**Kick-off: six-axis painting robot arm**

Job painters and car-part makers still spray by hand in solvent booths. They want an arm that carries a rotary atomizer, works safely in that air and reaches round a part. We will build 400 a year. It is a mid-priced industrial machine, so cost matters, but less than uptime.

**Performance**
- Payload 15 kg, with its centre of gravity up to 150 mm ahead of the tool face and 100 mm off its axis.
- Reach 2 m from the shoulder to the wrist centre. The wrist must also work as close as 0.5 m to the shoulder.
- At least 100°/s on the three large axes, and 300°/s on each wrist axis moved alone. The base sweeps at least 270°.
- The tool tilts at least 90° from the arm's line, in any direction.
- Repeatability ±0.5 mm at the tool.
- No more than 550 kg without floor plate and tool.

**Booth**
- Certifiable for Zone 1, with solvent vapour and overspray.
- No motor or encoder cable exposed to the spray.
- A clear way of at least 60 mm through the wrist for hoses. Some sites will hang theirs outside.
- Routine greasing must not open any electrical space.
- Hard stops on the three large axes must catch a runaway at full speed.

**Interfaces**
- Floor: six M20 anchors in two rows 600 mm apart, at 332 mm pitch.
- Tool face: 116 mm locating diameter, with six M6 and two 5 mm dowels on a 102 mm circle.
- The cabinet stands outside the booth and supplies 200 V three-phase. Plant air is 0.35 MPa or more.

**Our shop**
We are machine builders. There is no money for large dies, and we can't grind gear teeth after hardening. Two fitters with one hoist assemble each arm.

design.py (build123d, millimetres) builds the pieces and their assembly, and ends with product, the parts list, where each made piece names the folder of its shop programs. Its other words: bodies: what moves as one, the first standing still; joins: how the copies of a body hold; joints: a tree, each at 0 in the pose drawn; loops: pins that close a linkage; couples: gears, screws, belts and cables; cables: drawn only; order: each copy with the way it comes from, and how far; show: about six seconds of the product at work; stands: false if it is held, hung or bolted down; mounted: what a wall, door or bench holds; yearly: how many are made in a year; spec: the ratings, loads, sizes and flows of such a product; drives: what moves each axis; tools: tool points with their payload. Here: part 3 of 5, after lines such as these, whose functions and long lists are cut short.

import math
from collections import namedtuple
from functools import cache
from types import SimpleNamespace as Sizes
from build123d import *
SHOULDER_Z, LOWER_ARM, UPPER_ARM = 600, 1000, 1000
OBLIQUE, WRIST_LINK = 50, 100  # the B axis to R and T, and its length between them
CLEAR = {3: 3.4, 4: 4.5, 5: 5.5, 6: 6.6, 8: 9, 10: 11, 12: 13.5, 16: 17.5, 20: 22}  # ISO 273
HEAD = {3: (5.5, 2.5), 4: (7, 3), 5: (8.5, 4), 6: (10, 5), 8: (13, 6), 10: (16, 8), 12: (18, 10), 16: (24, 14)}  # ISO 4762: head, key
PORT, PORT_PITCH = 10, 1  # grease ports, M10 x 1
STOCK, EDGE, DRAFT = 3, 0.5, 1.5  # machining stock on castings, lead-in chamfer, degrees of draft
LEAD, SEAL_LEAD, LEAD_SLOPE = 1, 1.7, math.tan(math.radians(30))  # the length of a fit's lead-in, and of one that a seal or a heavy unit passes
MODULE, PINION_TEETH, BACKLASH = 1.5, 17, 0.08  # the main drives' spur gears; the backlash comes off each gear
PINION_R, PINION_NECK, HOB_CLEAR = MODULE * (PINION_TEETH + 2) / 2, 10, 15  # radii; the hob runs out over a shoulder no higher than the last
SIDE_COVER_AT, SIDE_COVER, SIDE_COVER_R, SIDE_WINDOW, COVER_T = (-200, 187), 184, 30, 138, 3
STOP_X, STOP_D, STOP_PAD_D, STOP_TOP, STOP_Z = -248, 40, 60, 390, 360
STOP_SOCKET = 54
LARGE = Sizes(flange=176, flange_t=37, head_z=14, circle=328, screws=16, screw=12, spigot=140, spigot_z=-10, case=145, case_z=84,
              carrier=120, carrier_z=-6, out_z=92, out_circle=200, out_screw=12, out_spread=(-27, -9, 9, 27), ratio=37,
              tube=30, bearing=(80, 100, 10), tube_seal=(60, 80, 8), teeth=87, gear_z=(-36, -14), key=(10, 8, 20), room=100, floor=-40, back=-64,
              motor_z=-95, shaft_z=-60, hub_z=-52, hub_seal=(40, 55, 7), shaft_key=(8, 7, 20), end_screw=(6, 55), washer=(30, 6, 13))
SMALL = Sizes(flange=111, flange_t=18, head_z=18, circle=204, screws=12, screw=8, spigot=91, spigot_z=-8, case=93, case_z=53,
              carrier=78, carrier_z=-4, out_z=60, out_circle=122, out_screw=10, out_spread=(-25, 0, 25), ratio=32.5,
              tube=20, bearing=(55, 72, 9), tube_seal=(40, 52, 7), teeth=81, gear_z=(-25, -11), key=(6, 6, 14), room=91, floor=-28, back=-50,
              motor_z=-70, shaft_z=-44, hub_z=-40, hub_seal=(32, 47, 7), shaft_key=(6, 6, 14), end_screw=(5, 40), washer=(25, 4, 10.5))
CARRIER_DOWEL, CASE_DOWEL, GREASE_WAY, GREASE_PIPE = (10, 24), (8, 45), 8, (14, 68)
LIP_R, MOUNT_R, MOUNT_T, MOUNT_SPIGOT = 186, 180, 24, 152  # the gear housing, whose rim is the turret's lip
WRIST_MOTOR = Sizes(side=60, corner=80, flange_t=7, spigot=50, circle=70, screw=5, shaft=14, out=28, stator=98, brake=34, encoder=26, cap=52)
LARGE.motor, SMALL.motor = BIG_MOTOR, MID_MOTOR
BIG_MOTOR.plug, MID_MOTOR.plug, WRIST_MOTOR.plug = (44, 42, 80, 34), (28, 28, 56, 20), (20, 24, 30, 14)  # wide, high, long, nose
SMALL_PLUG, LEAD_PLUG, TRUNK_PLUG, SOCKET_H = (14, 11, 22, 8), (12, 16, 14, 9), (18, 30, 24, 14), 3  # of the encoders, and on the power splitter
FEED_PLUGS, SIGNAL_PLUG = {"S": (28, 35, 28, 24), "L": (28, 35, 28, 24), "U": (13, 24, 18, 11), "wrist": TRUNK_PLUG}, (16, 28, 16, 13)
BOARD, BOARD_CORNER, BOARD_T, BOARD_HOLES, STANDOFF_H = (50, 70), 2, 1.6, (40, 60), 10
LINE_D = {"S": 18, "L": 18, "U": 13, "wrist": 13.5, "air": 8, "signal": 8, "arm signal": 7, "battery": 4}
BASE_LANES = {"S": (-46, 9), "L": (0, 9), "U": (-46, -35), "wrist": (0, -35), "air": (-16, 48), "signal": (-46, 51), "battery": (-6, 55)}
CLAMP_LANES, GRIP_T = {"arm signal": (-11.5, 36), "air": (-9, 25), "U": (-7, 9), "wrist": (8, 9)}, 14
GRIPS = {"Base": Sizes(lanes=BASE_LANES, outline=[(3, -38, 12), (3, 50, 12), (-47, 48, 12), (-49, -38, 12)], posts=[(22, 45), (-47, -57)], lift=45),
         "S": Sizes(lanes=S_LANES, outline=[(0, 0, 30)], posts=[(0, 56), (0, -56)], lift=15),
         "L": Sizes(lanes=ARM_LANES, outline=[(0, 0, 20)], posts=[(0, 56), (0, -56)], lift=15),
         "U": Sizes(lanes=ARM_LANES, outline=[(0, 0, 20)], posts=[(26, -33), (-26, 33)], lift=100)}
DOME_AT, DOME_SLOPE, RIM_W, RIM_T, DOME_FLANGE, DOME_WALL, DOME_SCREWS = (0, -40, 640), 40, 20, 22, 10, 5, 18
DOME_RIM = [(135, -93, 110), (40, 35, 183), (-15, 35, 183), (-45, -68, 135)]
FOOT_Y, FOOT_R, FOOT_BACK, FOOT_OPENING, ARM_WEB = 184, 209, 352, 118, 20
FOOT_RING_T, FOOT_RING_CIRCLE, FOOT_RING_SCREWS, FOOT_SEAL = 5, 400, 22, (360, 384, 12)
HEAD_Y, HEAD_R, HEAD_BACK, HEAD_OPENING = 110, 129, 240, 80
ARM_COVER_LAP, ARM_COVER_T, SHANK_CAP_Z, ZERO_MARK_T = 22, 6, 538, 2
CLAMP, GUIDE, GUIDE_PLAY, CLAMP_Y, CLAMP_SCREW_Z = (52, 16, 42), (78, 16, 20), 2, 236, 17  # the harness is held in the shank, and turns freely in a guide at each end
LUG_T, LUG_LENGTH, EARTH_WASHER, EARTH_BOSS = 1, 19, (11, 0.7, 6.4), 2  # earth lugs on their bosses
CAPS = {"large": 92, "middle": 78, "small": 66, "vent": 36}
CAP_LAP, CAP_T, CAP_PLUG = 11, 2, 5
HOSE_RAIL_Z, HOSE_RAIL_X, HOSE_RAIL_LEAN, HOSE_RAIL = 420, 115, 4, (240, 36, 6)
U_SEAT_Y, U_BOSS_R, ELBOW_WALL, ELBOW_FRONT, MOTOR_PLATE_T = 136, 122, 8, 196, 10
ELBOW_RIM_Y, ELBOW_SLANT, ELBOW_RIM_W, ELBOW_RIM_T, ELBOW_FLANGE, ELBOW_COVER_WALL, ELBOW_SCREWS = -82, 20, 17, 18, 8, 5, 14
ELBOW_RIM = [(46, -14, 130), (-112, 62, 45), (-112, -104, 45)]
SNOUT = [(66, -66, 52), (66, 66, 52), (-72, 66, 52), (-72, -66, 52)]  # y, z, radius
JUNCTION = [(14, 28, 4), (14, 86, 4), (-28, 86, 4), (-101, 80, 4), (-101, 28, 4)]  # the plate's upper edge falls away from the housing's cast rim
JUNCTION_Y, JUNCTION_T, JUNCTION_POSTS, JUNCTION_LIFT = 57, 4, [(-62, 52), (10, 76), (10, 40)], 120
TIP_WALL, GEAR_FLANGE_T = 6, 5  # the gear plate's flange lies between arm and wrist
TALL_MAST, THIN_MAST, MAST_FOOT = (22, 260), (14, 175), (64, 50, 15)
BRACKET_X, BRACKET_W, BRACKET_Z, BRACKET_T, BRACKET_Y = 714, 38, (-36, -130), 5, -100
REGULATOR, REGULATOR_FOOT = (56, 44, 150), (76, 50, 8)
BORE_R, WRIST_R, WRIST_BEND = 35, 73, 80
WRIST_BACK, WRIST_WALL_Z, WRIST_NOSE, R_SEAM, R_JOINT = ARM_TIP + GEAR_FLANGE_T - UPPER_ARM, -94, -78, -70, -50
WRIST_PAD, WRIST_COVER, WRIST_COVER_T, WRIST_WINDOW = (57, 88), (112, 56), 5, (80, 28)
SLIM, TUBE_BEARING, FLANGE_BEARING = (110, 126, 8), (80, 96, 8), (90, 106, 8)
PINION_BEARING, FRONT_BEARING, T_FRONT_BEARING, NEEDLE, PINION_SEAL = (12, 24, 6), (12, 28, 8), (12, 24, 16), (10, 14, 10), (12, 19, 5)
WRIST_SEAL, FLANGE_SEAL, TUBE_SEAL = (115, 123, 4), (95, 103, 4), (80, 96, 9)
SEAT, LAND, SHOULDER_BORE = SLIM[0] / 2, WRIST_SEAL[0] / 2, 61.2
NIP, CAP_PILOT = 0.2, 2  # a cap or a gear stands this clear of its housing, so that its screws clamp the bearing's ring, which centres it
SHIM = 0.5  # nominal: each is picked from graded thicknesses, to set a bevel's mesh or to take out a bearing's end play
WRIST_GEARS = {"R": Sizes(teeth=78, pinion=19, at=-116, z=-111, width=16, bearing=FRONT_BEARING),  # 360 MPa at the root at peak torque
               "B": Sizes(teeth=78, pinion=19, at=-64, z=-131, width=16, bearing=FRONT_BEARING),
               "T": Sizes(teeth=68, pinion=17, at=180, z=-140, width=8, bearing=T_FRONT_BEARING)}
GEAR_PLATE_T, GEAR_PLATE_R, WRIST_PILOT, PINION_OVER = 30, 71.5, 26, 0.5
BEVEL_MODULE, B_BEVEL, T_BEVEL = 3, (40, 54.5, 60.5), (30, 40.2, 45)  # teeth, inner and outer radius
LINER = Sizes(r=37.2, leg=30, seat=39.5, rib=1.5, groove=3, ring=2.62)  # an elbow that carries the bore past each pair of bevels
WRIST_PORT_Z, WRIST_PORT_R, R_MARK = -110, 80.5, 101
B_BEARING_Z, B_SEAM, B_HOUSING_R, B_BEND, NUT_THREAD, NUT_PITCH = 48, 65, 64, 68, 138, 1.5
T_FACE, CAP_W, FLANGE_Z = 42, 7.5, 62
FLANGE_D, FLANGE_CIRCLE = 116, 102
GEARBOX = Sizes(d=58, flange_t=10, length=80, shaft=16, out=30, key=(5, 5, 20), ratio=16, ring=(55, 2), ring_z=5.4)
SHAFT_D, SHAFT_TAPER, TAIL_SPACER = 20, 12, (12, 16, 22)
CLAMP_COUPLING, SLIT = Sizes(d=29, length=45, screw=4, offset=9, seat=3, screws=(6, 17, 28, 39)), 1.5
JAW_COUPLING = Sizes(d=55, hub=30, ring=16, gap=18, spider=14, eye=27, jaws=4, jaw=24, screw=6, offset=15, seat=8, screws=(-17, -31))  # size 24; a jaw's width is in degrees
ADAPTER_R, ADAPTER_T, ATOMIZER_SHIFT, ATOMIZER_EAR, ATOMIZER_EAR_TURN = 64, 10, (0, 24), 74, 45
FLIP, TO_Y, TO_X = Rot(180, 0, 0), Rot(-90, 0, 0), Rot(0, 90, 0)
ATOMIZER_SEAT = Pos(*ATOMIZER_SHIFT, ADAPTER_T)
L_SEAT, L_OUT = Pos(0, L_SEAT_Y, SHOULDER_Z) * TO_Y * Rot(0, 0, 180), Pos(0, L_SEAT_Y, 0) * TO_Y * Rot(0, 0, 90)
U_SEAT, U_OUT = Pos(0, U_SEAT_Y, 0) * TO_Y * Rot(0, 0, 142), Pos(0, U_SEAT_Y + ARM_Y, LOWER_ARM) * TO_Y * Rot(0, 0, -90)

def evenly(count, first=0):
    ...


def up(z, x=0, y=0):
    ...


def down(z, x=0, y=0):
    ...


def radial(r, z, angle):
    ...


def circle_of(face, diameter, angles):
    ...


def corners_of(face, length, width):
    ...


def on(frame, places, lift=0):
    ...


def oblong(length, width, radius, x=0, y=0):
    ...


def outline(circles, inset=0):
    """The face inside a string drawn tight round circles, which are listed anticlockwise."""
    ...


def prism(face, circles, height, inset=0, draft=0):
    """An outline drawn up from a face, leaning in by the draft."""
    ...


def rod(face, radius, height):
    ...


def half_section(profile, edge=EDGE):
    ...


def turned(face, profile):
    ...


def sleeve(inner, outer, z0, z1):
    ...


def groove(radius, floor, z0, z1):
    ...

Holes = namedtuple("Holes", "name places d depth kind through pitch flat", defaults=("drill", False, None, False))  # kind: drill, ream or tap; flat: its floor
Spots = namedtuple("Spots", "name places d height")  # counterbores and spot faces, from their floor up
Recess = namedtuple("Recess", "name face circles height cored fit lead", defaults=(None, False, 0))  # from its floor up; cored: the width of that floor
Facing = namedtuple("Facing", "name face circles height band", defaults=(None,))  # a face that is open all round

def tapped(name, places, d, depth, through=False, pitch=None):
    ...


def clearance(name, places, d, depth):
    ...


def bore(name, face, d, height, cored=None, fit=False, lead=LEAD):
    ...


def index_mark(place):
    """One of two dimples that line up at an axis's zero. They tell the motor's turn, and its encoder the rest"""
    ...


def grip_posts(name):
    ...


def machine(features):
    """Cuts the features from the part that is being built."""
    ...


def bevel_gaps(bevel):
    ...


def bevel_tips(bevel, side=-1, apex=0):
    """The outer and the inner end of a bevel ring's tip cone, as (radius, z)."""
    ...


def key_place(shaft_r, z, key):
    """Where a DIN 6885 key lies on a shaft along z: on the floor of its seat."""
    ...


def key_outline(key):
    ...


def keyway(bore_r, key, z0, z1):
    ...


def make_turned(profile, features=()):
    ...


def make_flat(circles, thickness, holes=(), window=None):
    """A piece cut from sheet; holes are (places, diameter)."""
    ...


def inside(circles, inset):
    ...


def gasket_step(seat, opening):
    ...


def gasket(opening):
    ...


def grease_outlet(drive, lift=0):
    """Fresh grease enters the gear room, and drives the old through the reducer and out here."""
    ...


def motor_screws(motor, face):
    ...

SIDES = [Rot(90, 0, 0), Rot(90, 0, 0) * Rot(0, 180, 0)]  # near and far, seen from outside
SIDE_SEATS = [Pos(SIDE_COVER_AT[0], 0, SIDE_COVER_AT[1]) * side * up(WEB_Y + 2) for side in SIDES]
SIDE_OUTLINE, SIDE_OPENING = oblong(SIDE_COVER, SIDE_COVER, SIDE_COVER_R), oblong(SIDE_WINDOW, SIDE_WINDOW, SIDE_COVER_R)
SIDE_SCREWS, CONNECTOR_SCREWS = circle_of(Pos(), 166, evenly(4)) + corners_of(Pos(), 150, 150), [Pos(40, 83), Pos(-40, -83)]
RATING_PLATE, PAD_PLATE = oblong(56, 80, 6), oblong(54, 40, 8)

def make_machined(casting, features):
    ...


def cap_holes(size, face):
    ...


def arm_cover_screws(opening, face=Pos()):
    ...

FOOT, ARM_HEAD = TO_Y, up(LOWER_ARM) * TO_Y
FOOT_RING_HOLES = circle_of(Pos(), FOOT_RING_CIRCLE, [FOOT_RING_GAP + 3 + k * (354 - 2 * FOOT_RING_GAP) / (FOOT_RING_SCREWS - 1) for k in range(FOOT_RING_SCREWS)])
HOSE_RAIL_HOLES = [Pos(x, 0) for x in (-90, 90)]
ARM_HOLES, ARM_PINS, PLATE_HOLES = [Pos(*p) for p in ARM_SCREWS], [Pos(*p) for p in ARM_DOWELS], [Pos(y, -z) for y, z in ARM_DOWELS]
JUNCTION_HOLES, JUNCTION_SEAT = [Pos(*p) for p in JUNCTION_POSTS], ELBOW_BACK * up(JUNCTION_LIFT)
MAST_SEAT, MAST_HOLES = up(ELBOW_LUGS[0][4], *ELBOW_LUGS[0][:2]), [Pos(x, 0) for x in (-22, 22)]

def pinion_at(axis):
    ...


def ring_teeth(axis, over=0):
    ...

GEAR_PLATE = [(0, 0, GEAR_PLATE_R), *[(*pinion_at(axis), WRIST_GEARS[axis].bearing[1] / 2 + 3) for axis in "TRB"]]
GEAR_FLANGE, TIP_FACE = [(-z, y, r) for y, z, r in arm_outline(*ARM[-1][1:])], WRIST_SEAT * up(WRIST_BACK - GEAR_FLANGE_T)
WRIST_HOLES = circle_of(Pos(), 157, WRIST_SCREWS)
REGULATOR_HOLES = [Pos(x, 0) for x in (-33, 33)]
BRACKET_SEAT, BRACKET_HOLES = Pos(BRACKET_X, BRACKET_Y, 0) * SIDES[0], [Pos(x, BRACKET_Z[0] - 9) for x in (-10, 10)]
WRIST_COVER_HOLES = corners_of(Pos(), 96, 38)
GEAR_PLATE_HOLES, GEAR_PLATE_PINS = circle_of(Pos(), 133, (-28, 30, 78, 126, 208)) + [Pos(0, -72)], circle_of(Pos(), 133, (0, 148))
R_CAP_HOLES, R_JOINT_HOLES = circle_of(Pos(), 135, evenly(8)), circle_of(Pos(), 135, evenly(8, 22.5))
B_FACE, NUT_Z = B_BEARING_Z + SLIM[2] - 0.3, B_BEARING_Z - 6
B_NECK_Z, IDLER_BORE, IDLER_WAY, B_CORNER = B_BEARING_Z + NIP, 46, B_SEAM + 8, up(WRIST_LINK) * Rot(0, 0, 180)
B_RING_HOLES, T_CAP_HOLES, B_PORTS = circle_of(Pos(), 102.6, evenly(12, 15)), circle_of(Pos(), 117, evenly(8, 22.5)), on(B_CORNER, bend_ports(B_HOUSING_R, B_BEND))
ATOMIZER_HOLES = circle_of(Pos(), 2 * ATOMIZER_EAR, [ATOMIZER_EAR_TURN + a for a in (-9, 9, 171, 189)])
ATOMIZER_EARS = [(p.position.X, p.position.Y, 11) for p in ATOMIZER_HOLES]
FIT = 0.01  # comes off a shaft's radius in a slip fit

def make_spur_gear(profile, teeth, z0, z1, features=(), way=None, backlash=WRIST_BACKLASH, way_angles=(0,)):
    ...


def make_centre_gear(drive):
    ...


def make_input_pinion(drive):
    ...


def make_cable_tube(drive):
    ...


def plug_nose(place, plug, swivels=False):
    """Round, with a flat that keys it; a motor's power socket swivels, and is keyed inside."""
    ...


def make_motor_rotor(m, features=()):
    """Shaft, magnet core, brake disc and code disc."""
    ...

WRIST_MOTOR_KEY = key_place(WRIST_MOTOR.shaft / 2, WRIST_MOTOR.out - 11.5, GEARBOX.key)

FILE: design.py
def make_gearbox_case():
    g, m = GEARBOX, WRIST_MOTOR
    with BuildPart() as case:
        with BuildSketch():
            Rectangle(m.side, m.side)
            Circle(m.corner / 2, mode=Mode.INTERSECT)
        extrude(amount=-g.flange_t)
        r = g.d / 2 - FIT
        revolve(half_section([(0, -2), (r, -2), *groove(r, g.ring[0] / 2, g.ring_z - 1.4, g.ring_z + 1.4), (r, g.length), (0, g.length)]), Axis.Z)
        revolve(half_section([(0, -g.flange_t), (m.spigot / 2, -g.flange_t), (m.spigot / 2, 4 - g.flange_t), (13, 4 - g.flange_t), (13, 24), (23, 24), (23, 62), (g.shaft / 2 + 0.02, 62),
                              (g.shaft / 2 + 0.02, g.length), (0, g.length)], 0), Axis.Z, mode=Mode.SUBTRACT)
        machine([clearance("screws", motor_screws(m, Pos()), m.screw, g.flange_t)])
    return case.part


def make_gearbox_sun():
    r, end = WRIST_MOTOR.shaft / 2 - FIT, WRIST_MOTOR.out - GEARBOX.flange_t
    with BuildPart() as sun:
        revolve(half_section([(r + FIT, -4), (12, -4), (12, 23.9), (5, 23.9), (5, 40), (0, 40), (0, end), (r + FIT, end)]), Axis.Z)
        add(keyway(r, GEARBOX.key, -4, end), mode=Mode.SUBTRACT)
    return sun.part


def make_gearbox_carrier():
    r, end = GEARBOX.shaft / 2 - FIT, GEARBOX.length + GEARBOX.out
    return make_turned([(5.5, 24.05), (22.5, 24.05), (22.5, 61.95), (r, 61.95), (r, end), (0, end), (0, 41), (5.5, 41)])


def make_wrist_rotor(motor):
    return make_motor_rotor(motor, [Recess("key seat", WRIST_MOTOR_KEY, key_outline(GEARBOX.key), GEARBOX.key[1])])


GEAR_PLATE_BACK, T_REAR_Z = WRIST_BACK - GEAR_PLATE_T, WRIST_BACK - 10
SPACER_Z = GEAR_PLATE_BACK - TAIL_SPACER[2]  # the coupling holds the spacer against the pinion's rear bearing
COUPLING_Z = SPACER_Z - CLAMP_COUPLING.length
SHAFT_END, PINION_TAIL = ((SPACER_Z + COUPLING_Z + gap) / 2 for gap in (-1, 1))
SPIDER_Z = ELBOW_FRONT - UPPER_ARM + GEARBOX.length + 1 + JAW_COUPLING.hub + JAW_COUPLING.gap / 2
SHAFT_LENGTH, SHAFT_STUB = SHAFT_END - SPIDER_Z - JAW_COUPLING.gap / 2, SHAFT_END - COUPLING_Z + 2
DRIVE_SHAFT = [(0, 0), (SHAFT_D / 2, 0), (SHAFT_D / 2, SHAFT_LENGTH - SHAFT_STUB - SHAFT_TAPER), (PINION_BEARING[0] / 2 - FIT, SHAFT_LENGTH - SHAFT_STUB),
               (PINION_BEARING[0] / 2 - FIT, SHAFT_LENGTH), (0, SHAFT_LENGTH)]


def clamp_cuts(c, frame=Pos()):
    """The screws across a slit collar, and its slit."""
    seats = [frame * Pos(c.offset, c.seat, z) * TO_Y for z in c.screws]
    return [Spots("screw seats", seats, HEAD[c.screw][0] + 0.5, c.d / 2), clearance("screws", seats, c.screw, c.seat), tapped("screws", on(Pos(), seats, -c.seat - SLIT / 2), c.screw, c.d / 2 - SLIT, True),
            Recess("slit", frame * up(-c.d), oblong(c.d / 2 + 2, SLIT, 0.5, c.d / 4), 3 * c.d)]


COUPLING_CUTS, GEARBOX_HUB_CUTS = clamp_cuts(CLAMP_COUPLING), clamp_cuts(JAW_COUPLING, Rot(0, 0, 180 / JAW_COUPLING.jaws))


def make_shaft_coupling():
    return make_turned(sleeve(PINION_BEARING[0] / 2, CLAMP_COUPLING.d / 2, 0, CLAMP_COUPLING.length), COUPLING_CUTS)


def jaws(count, z0, z1):
    c = JAW_COUPLING
    jaw = Solid.revolve(half_section(sleeve(c.eye / 2 + 3, c.d / 2 - EDGE, z0, z1), 0), c.jaw, Axis.Z)
    return [Rot(0, 0, a) * jaw for a in evenly(count, -c.jaw / 2)]


def make_jaw_hub(shaft, slit=()):
    """A hub without a slit has a tapered clamping ring; that and the screws which draw it on are one body with it"""
    c = JAW_COUPLING
    r, face = c.d / 2, -c.gap / 2
    ring = [] if slit else groove(r, c.eye / 2 + 3, face - c.hub + c.ring, face - c.hub + c.ring + 2)
    with BuildPart() as hub:
        revolve(half_section([(shaft / 2, face - c.hub), (r, face - c.hub), *ring, (r, face, 0), (shaft / 2, face)]), Axis.Z)
        add(jaws(c.jaws, face, c.spider / 2))
        machine(slit)
    return hub.part


def make_coupling_spider():
    """As fitted: the jaws preload its legs."""
    c = JAW_COUPLING
    with BuildPart() as spider:
        revolve(half_section(sleeve(c.eye / 2, c.d / 2 - 1, -c.spider / 2, c.spider / 2), 0), Axis.Z)
        revolve(half_section(sleeve(c.eye / 2, c.eye / 2 + 2, -c.gap / 2, c.gap / 2), 0), Axis.Z)
        add(jaws(2 * c.jaws, -c.gap / 2, c.gap / 2), mode=Mode.SUBTRACT)
    return spider.part


def make_drive_shaft():
    return make_turned(DRIVE_SHAFT)


def wrist_pinion_section(axis):
    (z0, z1), r, pin, tip = ring_teeth(axis, PINION_OVER), PINION_BEARING[0] / 2, NEEDLE[0] / 2 - FIT, WRIST_WALL_Z + NEEDLE[2] - 0.5
    neck = [(r + 1.5, z0)] if axis == "T" else [(r + 1.5, WRIST_BACK + 2), (PINION_NECK, WRIST_BACK + 2), (PINION_NECK, z0)]
    nose = {"R": [(pin, z1), (pin, tip), (0, tip)], "T": [(0, z1)],
            "B": [(PINION_NECK, z1), (PINION_NECK, WRIST_WALL_Z - 1), (pin, WRIST_WALL_Z - 1), (pin, tip), (0, tip)]}[axis]
    teeth = MODULE * (WRIST_GEARS[axis].pinion + 2) / 2
    return [(0, PINION_TAIL), (r, PINION_TAIL), (r, WRIST_BACK), (r + 1.5, WRIST_BACK), *neck, (teeth, z0), (teeth, z1), *nose]


def make_wrist_pinion(axis):
    return make_spur_gear(wrist_pinion_section(axis), WRIST_GEARS[axis].pinion, *ring_teeth(axis, PINION_OVER))


GEAR_PLATE_CUTS = [
    bore("hose way", down(WRIST_BACK + 1), TUBE_BEARING[1] - 5, GEAR_PLATE_T + 1), bore("T bearing seat", down(WRIST_BACK - 2), TUBE_BEARING[1], GEAR_PLATE_T - 2, 4, True, SEAL_LEAD),
    Holes("pinion seals", [down(GEAR_PLATE_BACK, *pinion_at(axis)) for axis in "RBT"], PINION_SEAL[1], GEAR_PLATE_T, "ream", True),
    *[bore("pinion bearing seat", face * up(-size[2]), *size[1:], fit=True, lead=EDGE) for axis in "RBT"
      for face, size in ((down(GEAR_PLATE_BACK, *pinion_at(axis)), PINION_BEARING), (up(WRIST_BACK, *pinion_at(axis)), WRIST_GEARS[axis].bearing))],
    clearance("screws", on(up(WRIST_BACK), GEAR_PLATE_HOLES), 5, GEAR_PLATE_T), Holes("dowels", on(up(WRIST_BACK), GEAR_PLATE_PINS), 4, 10, "ream"),
    clearance("wrist screws", on(up(WRIST_BACK), WRIST_HOLES), 5, GEAR_FLANGE_T)]


def make_plate(circles, z, thickness, features):
    with BuildPart() as plate:
        extrude(up(z) * outline(circles), thickness)
        machine(features)
    return plate.part


def make_gear_plate():
    """Its flange shuts the wrist's grease room, with a sealed land of 5.5 or more all round."""
    with BuildPart() as plate:
        extrude(up(WRIST_BACK) * outline(GEAR_FLANGE), -GEAR_FLANGE_T)
        extrude(up(WRIST_BACK) * outline(GEAR_PLATE), -GEAR_PLATE_T)
        machine(GEAR_PLATE_CUTS)
    return plate.part


MOTOR_SEATS = {axis: Pos(pinion_at(axis)[1], -pinion_at(axis)[0]) * Rot(0, 0, turn) for axis, turn in zip("RBT", (90, 90, -90))}
MOTOR_PLATE_CUTS = [
    *[bore("gearbox seat", seat * down(MOTOR_PLATE_T + 1), GEARBOX.d, MOTOR_PLATE_T + 1, fit=True, lead=SEAL_LEAD) for seat in MOTOR_SEATS.values()],
    tapped("motor screws", [p for seat in MOTOR_SEATS.values() for p in motor_screws(WRIST_MOTOR, seat * FLIP)], WRIST_MOTOR.screw, MOTOR_PLATE_T, True),
    clearance("arm screws", on(up(MOTOR_PLATE_T), ARM_HOLES), 8, MOTOR_PLATE_T), Holes("dowels", on(up(MOTOR_PLATE_T), ARM_PINS), 6, MOTOR_PLATE_T, "ream", True),
    Spots("plate screw seats", [p * down(5.5) for p in PLATE_HOLES], 9.5, 5.5), clearance("plate screws", [p * down(5.5) for p in PLATE_HOLES], 5, MOTOR_PLATE_T - 5.5)]
# The junction plate holds the elbow's board and power splitter just behind the cover, and facing it.
ELBOW_BOARD, SPLITTER_SEAT, SPLITTER_HOLES = up(JUNCTION_T, -68, JUNCTION_Y) * Rot(0, 0, 90), up(JUNCTION_T, -14, JUNCTION_Y), [Pos(0, y) for y in (-28, 28)]
SPLITTER, SPLITTER_FOOT, TRUNK_SOCKET, LEAD_SOCKETS = (36, 48, 24), 66, up(24, -8, 12), {axis: up(24, 10, y) for axis, y in zip("BRT", (-15, 0, 15))}

JUNCTION_CUTS = [tapped("standoffs and splitter", corners_of(ELBOW_BOARD, *BOARD_HOLES) + on(SPLITTER_SEAT, SPLITTER_HOLES), 3, JUNCTION_T, True)]


def make_motor_plate():
    """With the gearboxes and their O-rings, it is the bulkhead of the purged room."""
    return make_plate(SNOUT, 0, MOTOR_PLATE_T, MOTOR_PLATE_CUTS)


# ======== The wrist's nested tubes, rings and bevels
R_BORE, B_SHANK, B_BORE, T_SEAT, T_LAND, OUTER_LAND = 48.2, 47.5, 41, TUBE_BEARING[0] / 2, 42.5, 60.5
R_BEARING_Z, B_TUBE_BEARING_Z, T_FRONT_Z, IDLER_Z = WRIST_NOSE - SLIM[2], R_JOINT - SLIM[2] / 2, -42, B_BEARING_Z - 4
R_END, B_END, T_END, T_BEARING_Z = R_BEARING_Z - 2, ring_teeth("B")[1] - 2, T_FACE + 2, T_FACE - FLANGE_BEARING[2]
R_RING_HOLES, B_SPUR_HOLES, FLANGE_HOLES = circle_of(Pos(), 103.2, evenly(12, 15)), circle_of(Pos(), 88.5, evenly(12, 15)), circle_of(Pos(), 80, evenly(6, 30))
TOOL_HOLES, TOOL_PINS = circle_of(Pos(), FLANGE_CIRCLE, evenly(6)), circle_of(Pos(), FLANGE_CIRCLE, (90, 270))

R_SLEEVE = [(R_BORE, R_END + NIP), (SEAT, R_END + NIP), (SEAT, WRIST_NOSE), (LAND, WRIST_NOSE), (LAND, R_SEAM), (WRIST_R, R_SEAM), (WRIST_R, R_JOINT), (SLIM[1] / 2, R_JOINT),
            (SLIM[1] / 2, B_TUBE_BEARING_Z - SHIM), (OUTER_LAND, B_TUBE_BEARING_Z - SHIM), (OUTER_LAND, R_JOINT - 11), (R_BORE, R_JOINT - 11)]
R_SLEEVE_CUTS = [Spots("screw seats", on(down(R_JOINT - 12), R_JOINT_HOLES), 7.5, 8), clearance("housing screws", on(down(R_JOINT - 12), R_JOINT_HOLES), 4, 12),
                 tapped("ring screws", on(down(R_END + NIP), R_RING_HOLES), 3, 9), index_mark(radial(WRIST_R, R_SEAM + 2.5, R_MARK))]
R_RING = [(R_BORE, ring_teeth("R")[0]), (60, ring_teeth("R")[0]), (60, ring_teeth("R")[1]), (SEAT + 1.5, ring_teeth("R")[1]), (SEAT + 1.5, R_BEARING_Z, 0.2), (SEAT, R_BEARING_Z, 0.2),
          (SEAT, R_END), (R_BORE, R_END)]
R_RING_CUTS = [clearance("screws", on(down(ring_teeth("R")[0]), R_RING_HOLES), 3, R_END - ring_teeth("R")[0])]
B_RING = [(B_BORE, B_END - 6), (B_SHANK + 1, B_END - 6), (B_SHANK + 1, ring_teeth("B")[0]), (60, ring_teeth("B")[0]), (60, ring_teeth("B")[1]), (B_SHANK + FIT, ring_teeth("B")[1]),
          (B_SHANK + FIT, B_END), (B_BORE, B_END)]
B_RING_CUTS = [clearance("screws", on(down(B_END - 6), B_SPUR_HOLES), 3, 6)]
T_RING = [(T_SEAT + FIT, T_REAR_Z + 8), (T_LAND + 1, T_REAR_Z + 8), (T_LAND + 1, ring_teeth("T")[0]), (52.5, ring_teeth("T")[0]), (52.5, ring_teeth("T")[1]), (T_SEAT + FIT, ring_teeth("T")[1])]
T_KEY, T_KEY_ANGLES = (4, 4, 10), evenly(3)
T_KEY_PLACES, T_KEYWAY = [Rot(0, 0, a) * key_place(T_SEAT, ring_teeth("T")[0] + 2, T_KEY) for a in T_KEY_ANGLES], (T_SEAT, T_KEY, T_REAR_Z + 8, ring_teeth("T")[1])
B_CLIP_Z, T_CLIP_Z = B_TUBE_BEARING_Z - SHIM, T_REAR_Z - SHIM


def liner_seat(side=-1, apex=0):
    """The counterbore, with its lead-in, in which a T bevel runs on the liner's seal."""
    mouth, floor = LINER.leg - 2 * LINER.rib - LINER.groove, LINER.leg + 0.5
    points = [(T_BEVEL[1], mouth - SEAL_LEAD), (LINER.seat, mouth), (LINER.seat, floor), (BORE_R, floor)]
    return [(r, apex + side * z) for r, z in points][::-side]


B_TUBE = [(B_BORE, B_END), (B_SHANK, B_END), (B_SHANK, R_JOINT - 10), (SEAT, R_JOINT - 10), *groove(SEAT, SEAT - 1.3, B_CLIP_Z - 2.15, B_CLIP_Z), (SEAT, R_JOINT + 4 + SHIM),
          (LAND, R_JOINT + 4 + SHIM), (LAND, -38), (B_BEVEL[2], -38), *bevel_tips(B_BEVEL), (B_BEVEL[1], -32), (TUBE_BEARING[1] / 2, -32), (TUBE_BEARING[1] / 2, T_FRONT_Z),
          (45.5, T_FRONT_Z), (45.5, T_FRONT_Z - 2), (B_BORE, T_FRONT_Z - 2)]
B_TUBE_CUTS = [tapped("ring screws", on(down(B_END), B_SPUR_HOLES), 3, 7)]
T_TUBE = [(BORE_R, GEAR_PLATE_BACK - 2, 1.5), (T_SEAT, GEAR_PLATE_BACK - 2, 1.5), *groove(T_SEAT, T_SEAT - 1.3, T_CLIP_Z - 2.15, T_CLIP_Z),
          *groove(T_SEAT, T_SEAT - 1.3, ring_teeth("T")[1], ring_teeth("T")[1] + 2.15), (T_SEAT, T_FRONT_Z + 8 + SHIM), (T_LAND, T_FRONT_Z + 8 + SHIM), (T_LAND, T_FRONT_Z + 9.5),
          (T_BEVEL[2], T_FRONT_Z + 9.5), *bevel_tips(T_BEVEL), *liner_seat()]
T_TUBE_CUTS = [Recess("key seat", place, key_outline(T_KEY), T_KEY[1]) for place in T_KEY_PLACES]
B_BEVEL_RING = [(IDLER_BORE, B_BEARING_Z - 10), (B_BEVEL[1], B_BEARING_Z - 10), *bevel_tips(B_BEVEL, 1), (B_BEVEL[2], B_BEARING_Z - 8), (LAND, B_BEARING_Z - 8), (LAND, B_BEARING_Z),
                (TUBE_BEARING[1] / 2, B_BEARING_Z), (TUBE_BEARING[1] / 2, IDLER_Z), (IDLER_BORE, IDLER_Z)]
B_BEVEL_RING_CUTS = [clearance("screws", on(up(B_BEARING_Z), B_RING_HOLES), 3, 10)]
IDLER_PIN_Z, IDLER_LAP = IDLER_Z + 16, IDLER_Z + 21
IDLER_REAR = [*bevel_tips(T_BEVEL, 1), (T_BEVEL[2], IDLER_Z - 2), (T_LAND, IDLER_Z - 2), (T_LAND, IDLER_Z), (T_SEAT, IDLER_Z), (T_SEAT, IDLER_LAP), (BORE_R, IDLER_LAP), *liner_seat(1)]
IDLER_FRONT = [(T_SEAT + FIT, IDLER_Z + 8), (T_LAND, IDLER_Z + 8), (T_LAND, IDLER_Z + 10), (T_BEVEL[2], IDLER_Z + 10), *bevel_tips(T_BEVEL, -1, WRIST_LINK), *liner_seat(-1, WRIST_LINK),
               (BORE_R, IDLER_LAP + 0.5), (T_SEAT + FIT, IDLER_LAP + 0.5)]
IDLER_PINS = [Rot(0, 0, a) * Pos(T_BEVEL[2], 0, IDLER_PIN_Z) * TO_X for a in (0, 180)]
IDLER_CUTS = [Holes("dowels", [place], 3.98, 11, "ream", True) for place in IDLER_PINS]
FLANGE_SEAT, FLANGE_LAND = FLANGE_BEARING[0] / 2, 47.5
T_BEVEL_RING = [*bevel_tips(T_BEVEL, 1), (FLANGE_SEAT, T_BEARING_Z - 4), (FLANGE_LAND, T_BEARING_Z - 4), (FLANGE_LAND, T_BEARING_Z - SHIM), (FLANGE_SEAT, T_BEARING_Z - SHIM),
                (FLANGE_SEAT, T_END - NIP), (BORE_R, T_END - NIP), *liner_seat(1)]
T_BEVEL_RING_CUTS = [tapped("flange screws", on(up(T_END - NIP), FLANGE_HOLES), 4, 7.5)]
TOOL_FLANGE = [(BORE_R, T_END), (FLANGE_SEAT, T_END), (FLANGE_SEAT, T_FACE), (FLANGE_LAND, T_FACE), (FLANGE_LAND, FLANGE_Z - 12), (FLANGE_D / 2 - FIT, FLANGE_Z - 12), (FLANGE_D / 2 - FIT, FLANGE_Z), (BORE_R, FLANGE_Z)]
TOOL_FLANGE_CUTS = [Spots("screw seats", on(up(FLANGE_Z - 8), FLANGE_HOLES), 7.5, 8), clearance("screws", on(up(FLANGE_Z - 8), FLANGE_HOLES), 4, 10),
                    tapped("tool screws", on(up(FLANGE_Z), TOOL_HOLES), 6, 12, True), Holes("tool dowels", on(up(FLANGE_Z), TOOL_PINS), 5, 8, "ream"),
                    index_mark(radial(FLANGE_D / 2, FLANGE_Z - 9.5, 90))]
SEAL_SLEEVE = sleeve(SEAT + 2 * FIT, LAND, B_BEARING_Z + SLIM[2], B_SEAM)  # a hard track for the B seal, on the aluminium neck
SHIMS = {"T tube shim": (T_SEAT, T_LAND), "Bevel shim": (FLANGE_SEAT, TUBE_BEARING[1] / 2), "B tube shim": (SEAT, LAND), "Sleeve shim": (OUTER_LAND, SLIM[1] / 2)}


def cap_section(seal, bearing, outer, z):
    """A ring that clamps a bearing's outer ring and holds its lip seal."""
    land, seal_z = seal[0] / 2, z + CAP_W - seal[2]
    return [(land + 0.5, z + 0.7), (land + 3, z + 0.7), (land + 3, z), (bearing[1] / 2, z), (bearing[1] / 2, z - CAP_PILOT), (outer, z - CAP_PILOT), (outer, z + CAP_W),
            (seal[1] / 2, z + CAP_W), (seal[1] / 2, seal_z), (land + 0.5, seal_z)]


def cap_screws(holes, z):
    return [Spots("screw seats", on(up(z + 3.3), holes), 7.5, CAP_W - 3.3), clearance("screws", on(up(z + 3.3), holes), 4, 3.3 + CAP_PILOT)]


R_CAP, T_CAP = cap_section(WRIST_SEAL, SLIM, WRIST_R, WRIST_NOSE), cap_section(FLANGE_SEAL, FLANGE_BEARING, B_HOUSING_R, T_FACE)
R_CAP_CUTS = [*cap_screws(R_CAP_HOLES, WRIST_NOSE), index_mark(radial(WRIST_R, WRIST_NOSE + CAP_W - 2.5, R_MARK))]
T_CAP_CUTS = [*cap_screws(T_CAP_HOLES, T_FACE), index_mark(radial(B_HOUSING_R, T_FACE + CAP_W - 2.5, 90))]
NUT_LIP, NUT_TOP = B_BEARING_Z + SLIM[2], B_SEAM - 0.5
RING_NUT = [(NUT_THREAD / 2, NUT_Z), (WRIST_R + 1, NUT_Z, 1), (WRIST_R + 1, NUT_TOP, 3), (WRIST_SEAL[1] / 2, NUT_TOP), (WRIST_SEAL[1] / 2, NUT_TOP - WRIST_SEAL[2]), (LAND + 0.5, NUT_TOP - WRIST_SEAL[2]),
            (LAND + 0.5, NUT_LIP + 0.7), (OUTER_LAND, NUT_LIP + 0.7), (OUTER_LAND, NUT_LIP), (NUT_THREAD / 2 + 0.3, NUT_LIP), (NUT_THREAD / 2 + 0.3, NUT_LIP - 3), (NUT_THREAD / 2, NUT_LIP - 3)]
RING_NUT_CUTS = [Holes("spanner holes", circle_of(up(NUT_TOP), 135, evenly(4, 45)), 4, 4)]


def make_bevel(profile, bevel, apex, features=()):
    with BuildPart() as ring:
        revolve(half_section(profile), Axis.Z)
        machine(features)
        add([apex * gap for gap in bevel_gaps(bevel)], mode=Mode.SUBTRACT)
    return ring.part


BEVELS = {"B tube": (B_TUBE, B_BEVEL, Pos(), B_TUBE_CUTS), "B bevel ring": (B_BEVEL_RING, B_BEVEL, FLIP, B_BEVEL_RING_CUTS), "T tube": (T_TUBE, T_BEVEL, Pos(), T_TUBE_CUTS),
          "Rear idler bevel": (IDLER_REAR, T_BEVEL, FLIP, IDLER_CUTS), "Front idler bevel": (IDLER_FRONT, T_BEVEL, up(WRIST_LINK), IDLER_CUTS),
          "T bevel ring": (T_BEVEL_RING, T_BEVEL, FLIP, T_BEVEL_RING_CUTS)}
MITRE, LINER_RING_Z = Rot(0, OBLIQUE / 2, 0), LINER.leg - LINER.rib - LINER.groove / 2
LINER_BORE = [(BORE_R, -LINER.leg), (BORE_R + 2 * LINER.leg * math.tan(math.radians(0.6)), LINER.leg)]  # it widens by the core's draft


def make_bore_liner():
    """One leg of an elbow; two are hot-plate welded at the mitre. The bend keeps them from turning, and the floors of their seats keep them in place."""
    outside, top = [(LINER.r, -LINER.leg)], LINER.seat - 0.25
    for z in (LINER.leg - 2 * LINER.rib - LINER.groove, LINER.leg - LINER.rib):
        outside += [(LINER.r, z), (top, z + 0.1), (top, z + LINER.rib - 0.1), (LINER.r, z + LINER.rib)]
    with BuildPart() as liner:
        add(turned(FLIP, outside + LINER_BORE[::-1]))
        for side in (1, -1):  # a tongue on one side of the mitre, and its notch on the other
            with BuildSketch(Plane(MITRE * SIDES[0])):
                Polygon((-50, 0), (-6, 0), (-4, 3 * side), (4, 3 * side), (6, 0), (50, 0), (50, 50), (-50, 50), align=None)
            extrude(amount=side * LINER.seat, mode=Mode.SUBTRACT)
    return liner.part


# ======== Covers, caps and what the hoses hang on
def core_cap_section(size):
    r = CAPS[size] / 2
    return [(0, -CAP_PLUG), (r - CAP_LAP - 0.03, -CAP_PLUG), (r - CAP_LAP - 0.03, 0), (r, 0), (r, CAP_T), (r - 3, CAP_T + 2), (0, CAP_T + 2)]


def core_cap_cuts(size):
    return [Spots("screw seats", cap_holes(size, up(CAP_T)), 9.5, 3), clearance("screws", cap_holes(size, up(CAP_T)), 4, CAP_T)]


def make_core_cap(size):
    return make_turned(core_cap_section(size), core_cap_cuts(size))


def arm_cover(opening, face, outlet):
    x, y, _ = (face.inverse() * outlet).position
    return [(0, 0, opening + ARM_COVER_LAP)], ARM_COVER_T, [(arm_cover_screws(opening), CLEAR[6]), ([Pos(x, y)], GREASE_PIPE[0] + 6)]


BRACKET_PEG = Pos(-4, BRACKET_Z[1] + 20)
ZERO_LINE = (0.3, 12, 0.3)  # wide, long, deep: the lines of the two zero marks stand plumb at L's zero
FLATS = {  # outline, thickness, holes, window
    "Side cover": (SIDE_OUTLINE, COVER_T, [(SIDE_SCREWS, CLEAR[6])]),
    "Side gasket": gasket(SIDE_OPENING),
    "Dome gasket": gasket(inside(DOME_RIM, RIM_W)),
    "Elbow gasket": gasket(inside(ELBOW_RIM, ELBOW_RIM_W)),
    "Foot ring": ([(0, 0, FOOT_R)], FOOT_RING_T, [(FOOT_RING_HOLES, CLEAR[6])], [(0, 0, LIP_R + 2)]),
    "Foot cover": arm_cover(FOOT_OPENING, FOOT, L_OUT * grease_outlet(LARGE)),
    "Foot gasket": gasket([(0, 0, FOOT_OPENING)]),
    "Head cover": arm_cover(HEAD_OPENING, ARM_HEAD, U_OUT * grease_outlet(SMALL)),
    "Head gasket": gasket([(0, 0, HEAD_OPENING)]),
    "Wrist cover": (oblong(*WRIST_COVER, 7), WRIST_COVER_T, [(WRIST_COVER_HOLES, CLEAR[4])]),
    "Wrist gasket": gasket(oblong(*WRIST_WINDOW, 9)),
    "Junction plate": (JUNCTION, JUNCTION_T, [(JUNCTION_HOLES, CLEAR[5])]),
    "Rating plate": (RATING_PLATE, COVER_T),
    "Pad plate": (PAD_PLATE, COVER_T, [([Pos()], CLEAR[10])]),  # keeps paint off the shipping bracket's seat
    "Zero mark": ([(7, 0, 8), (-7, 0, 8)], ZERO_MARK_T),
    "Hose rail": (oblong(*HOSE_RAIL[:2], 6), HOSE_RAIL[2], [(HOSE_RAIL_HOLES, CLEAR[6]), ([Pos(x, 0) for x in (-50, 0, 50)], 10)]),
    "Hose bracket": (oblong(BRACKET_W, BRACKET_Z[0] - BRACKET_Z[1], 3, 0, sum(BRACKET_Z) / 2), BRACKET_T, [(BRACKET_HOLES + on(Pos(0, -36), BRACKET_HOLES), CLEAR[4]), ([BRACKET_PEG], CLEAR[6])]),
    **{name: ([(0, 0, outer - 0.1)], SHIM, (), [(0, 0, inner + 0.1)]) for name, (inner, outer) in SHIMS.items()}}

# Supply and air arrive on the base's far side. They pass unbroken through Ex glands into a terminal box, which is part of the purged room,
# and are plugged on the connector plate inside it. With its glands slack, the box slides back along the cables
CONNECTOR_T, BOX = 6, Sizes(depth=76, wall=6, end=10, flange=8, under_head=6)
BOX_SEAT = SIDE_SEATS[1] * up(CONNECTOR_T)
ENTRIES = {lane: Pos(-x, y) for lane, (x, y) in BASE_LANES.items()}
GLANDS, GLAND_SIZES = {"S": 32, "L": 32, "U": 25, "wrist": 25, "signal": 16, "air": 16}, {32: (36, 18), 25: (30, 13.5), 16: (20, 8)}  # thread; across flats, cable
POWER_IN, VALVE_AT, SWITCH_AT, BATTERY_AT, VENTS = Pos(23, -12), Pos(-42, 34), Pos(-44, -30), Pos(-50, 0), [Pos(-42, y) for y in (-52, 52)]
POWER_FLANGE, POWER_HALF, POWER_WINDOW, POWER_HOLES = (24, 96, 3), 13, oblong(80, 76, 8, *tuple(POWER_IN.position)[:2]), [Pos(0, y) for y in (-43, 43)]
BATTERY_HOLES, BASE_GRIP, VENT_D = [Pos(0, y) for y in (-34, 34)], Rot(0, 180, 0), 16
CONNECTOR_PLATE = (SIDE_OUTLINE, CONNECTOR_T, [(SIDE_SCREWS, CLEAR[6]), (CONNECTOR_SCREWS, CLEAR[4]), (VENTS, VENT_D)], POWER_WINDOW)
CONNECTOR_PLATE_CUTS = [
    *[tapped(name, [ENTRIES[lane] * FLIP], d, CONNECTOR_T, True, 1.5) for name, lane, d in (("signal bushing", "signal", 20), ("air inlet", "air", 12))],
    tapped("power bushing", on(POWER_IN * FLIP, POWER_HOLES), 4, CONNECTOR_T, True), tapped("posts", on(BASE_GRIP, grip_posts("Base")), 5, CONNECTOR_T, True),
    tapped("battery", on(BATTERY_AT * FLIP, BATTERY_HOLES), 3, CONNECTOR_T, True)]
TERMINAL_BOX_CUTS = [
    Facing("flange face", FLIP, inside(SIDE_OUTLINE, -4), STOCK + 1, 34), gasket_step(FLIP, SIDE_OPENING), clearance("screws", on(FLIP, SIDE_SCREWS), 6, BOX.under_head),
    Holes("plate's screw heads", [p * FLIP for p in CONNECTOR_SCREWS], 8, BOX.flange, through=True),
    Facing("gland face", up(BOX.depth), inside(SIDE_OPENING, -BOX.wall - 2), STOCK + 1), Spots("screw seats", on(up(BOX.under_head), SIDE_SCREWS), 11, 4),
    *[tapped("glands", [up(BOX.depth) * ENTRIES[lane] for lane in GLANDS if GLANDS[lane] == d], d, BOX.end, True, 1.5) for d in GLAND_SIZES],
    *[tapped(name, [up(BOX.depth) * place], d, BOX.end, True, 1.5) for name, place, d in (("master valve", VALVE_AT, 20), ("pressure switch", SWITCH_AT, 12))]]


def feed_sockets(lane):
    """On the power bushing: the supply cable's, and the robot's own."""
    return [ENTRIES[lane] * side * up(POWER_HALF) for side in (Pos(), FLIP)]


def terminal_box_skin():
    with BuildPart() as box:
        add(prism(up(-STOCK), SIDE_OUTLINE, BOX.flange + STOCK, draft=3))
        add(prism(up(BOX.flange), SIDE_OPENING, BOX.depth + STOCK - BOX.flange, -BOX.wall, DRAFT))
        fillet(box.faces().filter_by(Plane.XY).sort_by(Axis.Z)[1].inner_wires()[0].edges(), 2)
    return box.part


def terminal_box_room():
    with BuildPart() as room:
        add(prism(up(-STOCK), SIDE_OPENING, BOX.depth - BOX.end + STOCK, draft=DRAFT))
        fillet(room.faces().sort_by(Axis.Z)[-1].edges(), 3)
    return room.part


def make_terminal_box():
    return make_machined(terminal_box_skin() - terminal_box_room(), TERMINAL_BOX_CUTS)


STOP_H, STOP_R = STOP_TOP - STOP_Z, STOP_D / 2 - 3 * FIT
STOP_POST = [(CLEAR[10] / 2, -STOP_SOCKET), (STOP_R, -STOP_SOCKET, 1), (STOP_R, STOP_H - 3), (STOP_D / 2 + 2, STOP_H - 3), (STOP_D / 2 + 2, STOP_H), (9, STOP_H), (9, STOP_H - 11),
             (CLEAR[10] / 2, STOP_H - 11, 0)]
MAST_FOOT_CUTS = [clearance("screws", on(FLIP, MAST_HOLES), 6, MAST_FOOT[2]), Spots("mast screw seat", [down(9)], 14, 9), clearance("mast screw", [down(9)], 8, MAST_FOOT[2] - 9),
                  tapped("hose clips", [Pos(x, -MAST_FOOT[1] / 2, MAST_FOOT[2] / 2) * SIDES[0] for x in (-24, 12, 24)], 5, 10)]
MAST_CUTS, PEG_CUTS = [tapped("stud", [FLIP], 8, 17)], [tapped("screw", [FLIP], 6, 15)]
HOSE_PEG = [(0, 0), (9, 0), (9, 60), (12, 60), (12, 72, 3), (0, 72)]
ADAPTER_EARS = [(x + ATOMIZER_SHIFT[0], y + ATOMIZER_SHIFT[1], r) for x, y, r in ATOMIZER_EARS]
ADAPTER, ADAPTER_LIP = [*ADAPTER_EARS[:2], (0, 0, ADAPTER_R), *ADAPTER_EARS[2:], (0, 0, ADAPTER_R)], 3
ADAPTER_CUTS = [bore("hose way", down(ADAPTER_T + 1), 2 * BORE_R, ADAPTER_T + ADAPTER_LIP + 1), bore("flange pilot", FLIP, FLANGE_D + 0.1, ADAPTER_LIP, 25, True),
                Holes("dowels", on(FLIP, TOOL_PINS), 5, ADAPTER_T, "ream", True), Spots("screw seats", on(up(3.5), TOOL_HOLES), 11, ADAPTER_T - 3.5),
                clearance("screws", on(up(3.5), TOOL_HOLES), 6, 3.5), tapped("atomizer screws", on(ATOMIZER_SEAT, ATOMIZER_HOLES), 6, ADAPTER_T + ADAPTER_LIP, True)]


# ======== Standard parts and small bought units
def make_screw(d, length):
    head, key = HEAD[d]
    with BuildPart() as screw:
        revolve(half_section([(0, -length), (d / 2, -length, min(0.12 * d, 0.6)), (d / 2, 0), (head / 2, 0, 0), (head / 2, d, d / 10), (0, d)]), Axis.Z)
        with BuildSketch(Plane.XY.offset(d)):
            RegularPolygon(key / 2, 6, major_radius=False)
        extrude(amount=-0.55 * d, mode=Mode.SUBTRACT)
    return screw.part


STANDOFF_CUTS = [tapped("screw", [up(STANDOFF_H)], 3, 6)]


def make_fitting(profile, across_flats, z0, z1, features=()):
    """A turned body with a hexagon between z0 and z1."""
    with BuildPart() as fitting:
        with BuildSketch(Plane.XY.offset(z0)):
            RegularPolygon(across_flats / 2, 6, major_radius=False)
            if profile[0][0]:
                Circle(profile[0][0], mode=Mode.SUBTRACT)
        extrude(amount=z1 - z0)
        revolve(half_section(profile), Axis.Z)
        machine(features)
    return fitting.part


def make_screwed_unit(thread, wall, body_d, length, hole=0):
    """What screws into the connector plate or the terminal box: its thread points down."""
    return make_fitting([(hole / 2, -wall), (thread / 2, -wall), (thread / 2, 0), (body_d / 2, 0, 0), (body_d / 2, length, 2), (hole / 2, length)], body_d + 2, 0, 8)


def make_signal_bushing():
    with BuildPart() as bushing:
        add(make_screwed_unit(20, POWER_HALF, 22, POWER_HALF))
        add([plug_nose(socket, SIGNAL_PLUG) for socket in on(ENTRIES["signal"].inverse(), feed_sockets("signal"))], mode=Mode.SUBTRACT)
    return bushing.part


def make_grease_nipple():
    return make_fitting([(0, -5.5), (PORT / 2, -5.5), (PORT / 2, 3, 0), (2.4, 5), (2.4, 6), (3.25, 8), (2, 10.5), (0, 10.5)], 11, 0, 3)


def make_screw_plug():
    with BuildPart() as plug:
        revolve(half_section(sleeve(0, PORT / 2, -8, 0)), Axis.Z)
        with BuildSketch():
            RegularPolygon(2.5, 6, major_radius=False)
        extrude(amount=-4, mode=Mode.SUBTRACT)
    return plug.part


def make_outer_ring(size):
    d, outside, width = size
    p, h, c = (d + outside) / 4, (outside - d) / 8, width / 2
    return make_turned([(p + 0.25, 0, 0), (outside / 2, 0), (outside / 2, width), (p + 0.25, width, 0), (p + 0.25, c + h - 0.2), (p + h + 0.05, c, 0), (p + 0.25, c - h + 0.2)])


def make_inner_ring(size):
    """The row of balls or rollers is one ridge on this ring"""
    d, outside, width = size
    p, h, c = (d + outside) / 4, (outside - d) / 8, width / 2
    return make_turned([(d / 2, 0), (p - 0.25, 0, 0), (p - 0.25, c - h - 0.25), (p + h, c, 0), (p - 0.25, c + h + 0.25), (p - 0.25, width, 0), (d / 2, width)])


def make_lip_seal(size):
    """As fitted: its maker gives the case its interference and the lip its preload"""
    r, outer, width, k = size[0] / 2, size[1] / 2, size[2], min(1, size[2] / 7)
    return make_turned([(r + k, 0), (outer, 0), (outer, width), (outer - 1.5 * k, width), (outer - 1.5 * k, 2 * k), (r + 2.5 * k, 2 * k), (r + 2.5 * k, width - k), (r, width - k, 0), (r, width - 3 * k)])


def make_quad_ring():
    """At its free size; its seat squeezes it 12%."""
    h = LINER.ring / 2
    a, b = ((LINER.r + LINER.seat) / 2 + side * h for side in (-1, 1))
    return make_turned([(a, -h, 0), ((a + b) / 2, 0.4 - h), (b, -h, 0), (b, -h / 2), (b - 0.4, 0), (b, h / 2), (b, h, 0), ((a + b) / 2, h - 0.4), (a, h, 0), (a, h / 2), (a + 0.4, 0), (a, -h / 2)])


def make_o_ring(bore_d, cord):
    with BuildPart() as ring:
        Torus((bore_d + cord) / 2, cord / 2)
    return ring.part


def make_circlip(groove_r, outer, thickness):
    with BuildPart() as clip:
        revolve(half_section(sleeve(groove_r, outer, 0, thickness), 0), Axis.Z, 340)
    return clip.part


def make_key(key):
    return make_flat(key_outline(key), key[1])


def make_buffer(wide, high, long):
    return make_flat(oblong(wide, high, 1), long)


def make_pin(d, length, hole=0):
    with BuildPart() as pin:
        revolve(half_section(sleeve(hole / 2, d / 2, 0, length), 0.3), Axis.Z)
    return pin.part


def make_footed_unit(foot, body, holes, screw):
    with BuildPart() as unit:
        add(make_flat(oblong(*foot[:2], 3), foot[2], [(holes, CLEAR[screw])]))
        extrude(outline(oblong(*body[:2], 4)), body[2])
    return unit.part


def make_power_bushing():
    """A frame of four modules, with a socket on each side of the plate."""
    with BuildPart() as bushing:
        add(POWER_IN * make_flat(oblong(*POWER_FLANGE[:2], 6), POWER_FLANGE[2], [(POWER_HOLES, CLEAR[4])]))
        extrude(up(-POWER_HALF) * outline(POWER_WINDOW, 0.5), 2 * POWER_HALF)
        add([plug_nose(socket, plug) for lane, plug in FEED_PLUGS.items() for socket in feed_sockets(lane)], mode=Mode.SUBTRACT)
    return bushing.part


def make_gland(thread, across_flats, cable_d):
    """As tightened on its cable; body, seal and cap nut are one"""
    with BuildPart() as gland:
        add(make_fitting([(cable_d / 2, -BOX.end), (thread / 2, -BOX.end), (thread / 2, 0.9 * thread + 8, 2), (cable_d / 2, 0.9 * thread + 8)], across_flats, 0, 5))
        with BuildSketch(Plane.XY.offset(0.4 * thread + 4)):
            RegularPolygon(across_flats / 2, 6, major_radius=False)
            Circle(cable_d / 2, mode=Mode.SUBTRACT)
        extrude(amount=thread / 2)
    return gland.part


def make_harness_block(size, holes, lanes, play=0):
    """Its layers are one block"""
    seats = on(up(CLAMP_SCREW_Z), holes)
    with BuildPart() as piece:
        extrude(outline(oblong(*size[:2], 4)), size[2])
        machine([Spots("screw seats", seats, 7.5, size[2]), clearance("screws", seats, 4, CLAMP_SCREW_Z),
                 *[Holes("cable", [Pos(x, size[1] / 2, z) * TO_Y], LINE_D[lane] + play, size[1], through=True) for lane, (x, z) in lanes.items()]])
    return piece.part


def make_cable_grip(name):
    """Its two halves and their insert are one block"""
    grip = GRIPS[name]
    with BuildPart() as piece:
        with BuildSketch():
            add([outline(grip.outline), outline([(*post, 7) for post in grip.posts])])
        extrude(amount=GRIP_T)
        machine([clearance("screws", on(up(GRIP_T), grip_posts(name)), 5, GRIP_T),
                 *[Holes("cable", [up(GRIP_T, *at)], LINE_D[lane], GRIP_T, through=True) for lane, at in grip.lanes.items()]])
    return piece.part


def post_cuts(height):
    return [tapped("screw", [up(height)], 5, min(10, height - 3))._replace(flat=True)]


def make_post(height):
    return make_fitting([(0, -8), (2.5, -8, 0.5), (2.5, 0), (3.5, 0, 0), (3.5, 1, 0), (0, 1)], 8, 0, height, post_cuts(height))


def make_power_splitter():
    with BuildPart() as splitter:
        add(make_footed_unit((SPLITTER[0], SPLITTER_FOOT, 1.5), SPLITTER, SPLITTER_HOLES, 3))
        add([plug_nose(TRUNK_SOCKET, TRUNK_PLUG), *[plug_nose(socket, LEAD_PLUG) for socket in LEAD_SOCKETS.values()]], mode=Mode.SUBTRACT)
    return splitter.part


FITTING_H, PIPE_CUTS = 16, [tapped("plug", [up(GREASE_PIPE[1])], PORT, 10, pitch=PORT_PITCH)]


def make_grease_fitting():
    return make_fitting([(2, -7), (PORT / 2, -7), (PORT / 2, FITTING_H), (2, FITTING_H)], 12, 0, 6)


def make_grease_pipe():
    r, length = GREASE_PIPE[0] / 2, GREASE_PIPE[1]
    return make_fitting([(3, -8), (PORT / 2, -8), (PORT / 2, 0), (r, 0, 0), (r, length, 1), (3, length)], 17, 0, 22, PIPE_CUTS)


def make_grommet():
    hole = GREASE_PIPE[0] / 2 + 3
    r = hole - 3.5  # the pipe squeezes it 14%
    return make_turned([(r, -4), (hole - 0.5, -4), (hole + 0.8, 0), (hole, 0), (hole, ARM_COVER_T), (hole + 3, ARM_COVER_T, 0), (hole + 3, ARM_COVER_T + 3), (r, ARM_COVER_T + 3)])

def make_earth_lug():
    with BuildPart() as lug:
        add(make_flat([(0, 0, 6), (LUG_LENGTH - 6, 0, 2.5)], LUG_T, [([Pos()], 6.4)]))
        add(turned(Pos(LUG_LENGTH, 0, 3) * TO_X, sleeve(1.8, 2.8, -6.2, 0)))
    return lug.part


def make_regulator():
    length, width, height = REGULATOR
    with BuildPart() as regulator:
        add(make_footed_unit(REGULATOR_FOOT, (length, width, 24), REGULATOR_HOLES, 4))
        add(prism(up(24), oblong(length + 2, width + 4, 4), 6))
        add(prism(up(30), oblong(length - 2, width, 8), height - 30, draft=2.5))
        revolve(half_section([(0, height), (13, height), (13, height + 26, 3), (6, height + 26), (6, height + 36), (0, height + 36)]), Axis.Z)
        add([rod(up(height - 12, x), 5, rise) for x, rise in ((-22, 34), (23, 16))])
    return regulator.part


# ======== The made pieces that the functions above build from their sizes
def make_connector_plate():
    return make_machined(make_flat(*CONNECTOR_PLATE), CONNECTOR_PLATE_CUTS)


def make_tool_adapter():
    return make_plate(ADAPTER, -ADAPTER_LIP, ADAPTER_T + ADAPTER_LIP, ADAPTER_CUTS)


def make_mast_foot():
    return make_plate(oblong(*MAST_FOOT[:2], 4), 0, MAST_FOOT[2], MAST_FOOT_CUTS)


def make_r_sleeve():
    return make_turned(R_SLEEVE, R_SLEEVE_CUTS)


def make_r_spur_ring():
    return make_spur_gear(R_RING, WRIST_GEARS["R"].teeth, *ring_teeth("R"), R_RING_CUTS)


def make_b_spur_ring():
    return make_spur_gear(B_RING, WRIST_GEARS["B"].teeth, *ring_teeth("B"), B_RING_CUTS)


def make_t_spur_ring():
    return make_spur_gear(T_RING, WRIST_GEARS["T"].teeth, *ring_teeth("T"), way=T_KEYWAY, way_angles=T_KEY_ANGLES)


def make_r_cap():
    return make_turned(R_CAP, R_CAP_CUTS)


def make_t_cap():
    return make_turned(T_CAP, T_CAP_CUTS)


def make_ring_nut():
    return make_turned(RING_NUT, RING_NUT_CUTS)


def make_tool_flange():
    return make_turned(TOOL_FLANGE, TOOL_FLANGE_CUTS)


def make_seal_sleeve():
    return make_turned(SEAL_SLEEVE)


def make_t_tube_shim():
    return make_flat(*FLATS["T tube shim"])


def make_bevel_shim():
    return make_flat(*FLATS["Bevel shim"])


def make_b_tube_shim():
    return make_flat(*FLATS["B tube shim"])


def make_sleeve_shim():
    return make_flat(*FLATS["Sleeve shim"])


def make_stop_post():
    return make_turned(STOP_POST)


def make_hose_peg():
    return make_turned(HOSE_PEG, PEG_CUTS)


def make_tall_mast():
    return make_plate([(0, 0, TALL_MAST[0] / 2)], 0, TALL_MAST[1], MAST_CUTS)


def make_thin_mast():
    return make_plate([(0, 0, THIN_MAST[0] / 2)], 0, THIN_MAST[1], MAST_CUTS)


def make_large_centre_gear():
    return make_centre_gear(LARGE)


def make_large_input_pinion():
    return make_input_pinion(LARGE)


def make_large_cable_tube():
    return make_cable_tube(LARGE)


def make_elbow_centre_gear():
    return make_centre_gear(SMALL)


def make_elbow_input_pinion():
    return make_input_pinion(SMALL)


def make_elbow_cable_tube():
    return make_cable_tube(SMALL)


def make_r_pinion():
    return make_wrist_pinion("R")


def make_b_pinion():
    return make_wrist_pinion("B")


def make_t_pinion():
    return make_wrist_pinion("T")


def make_b_tube():
    return make_bevel(*BEVELS["B tube"])


def make_b_bevel_ring():
    return make_bevel(*BEVELS["B bevel ring"])


def make_t_tube():
    return make_bevel(*BEVELS["T tube"])


def make_rear_idler_bevel():
    return make_bevel(*BEVELS["Rear idler bevel"])


def make_front_idler_bevel():
    return make_bevel(*BEVELS["Front idler bevel"])


def make_t_bevel_ring():
    return make_bevel(*BEVELS["T bevel ring"])


def make_large_core_cap():
    return make_core_cap("large")


def make_middle_core_cap():
    return make_core_cap("middle")


def make_small_core_cap():
    return make_core_cap("small")


def make_vent_core_cap():
    return make_core_cap("vent")
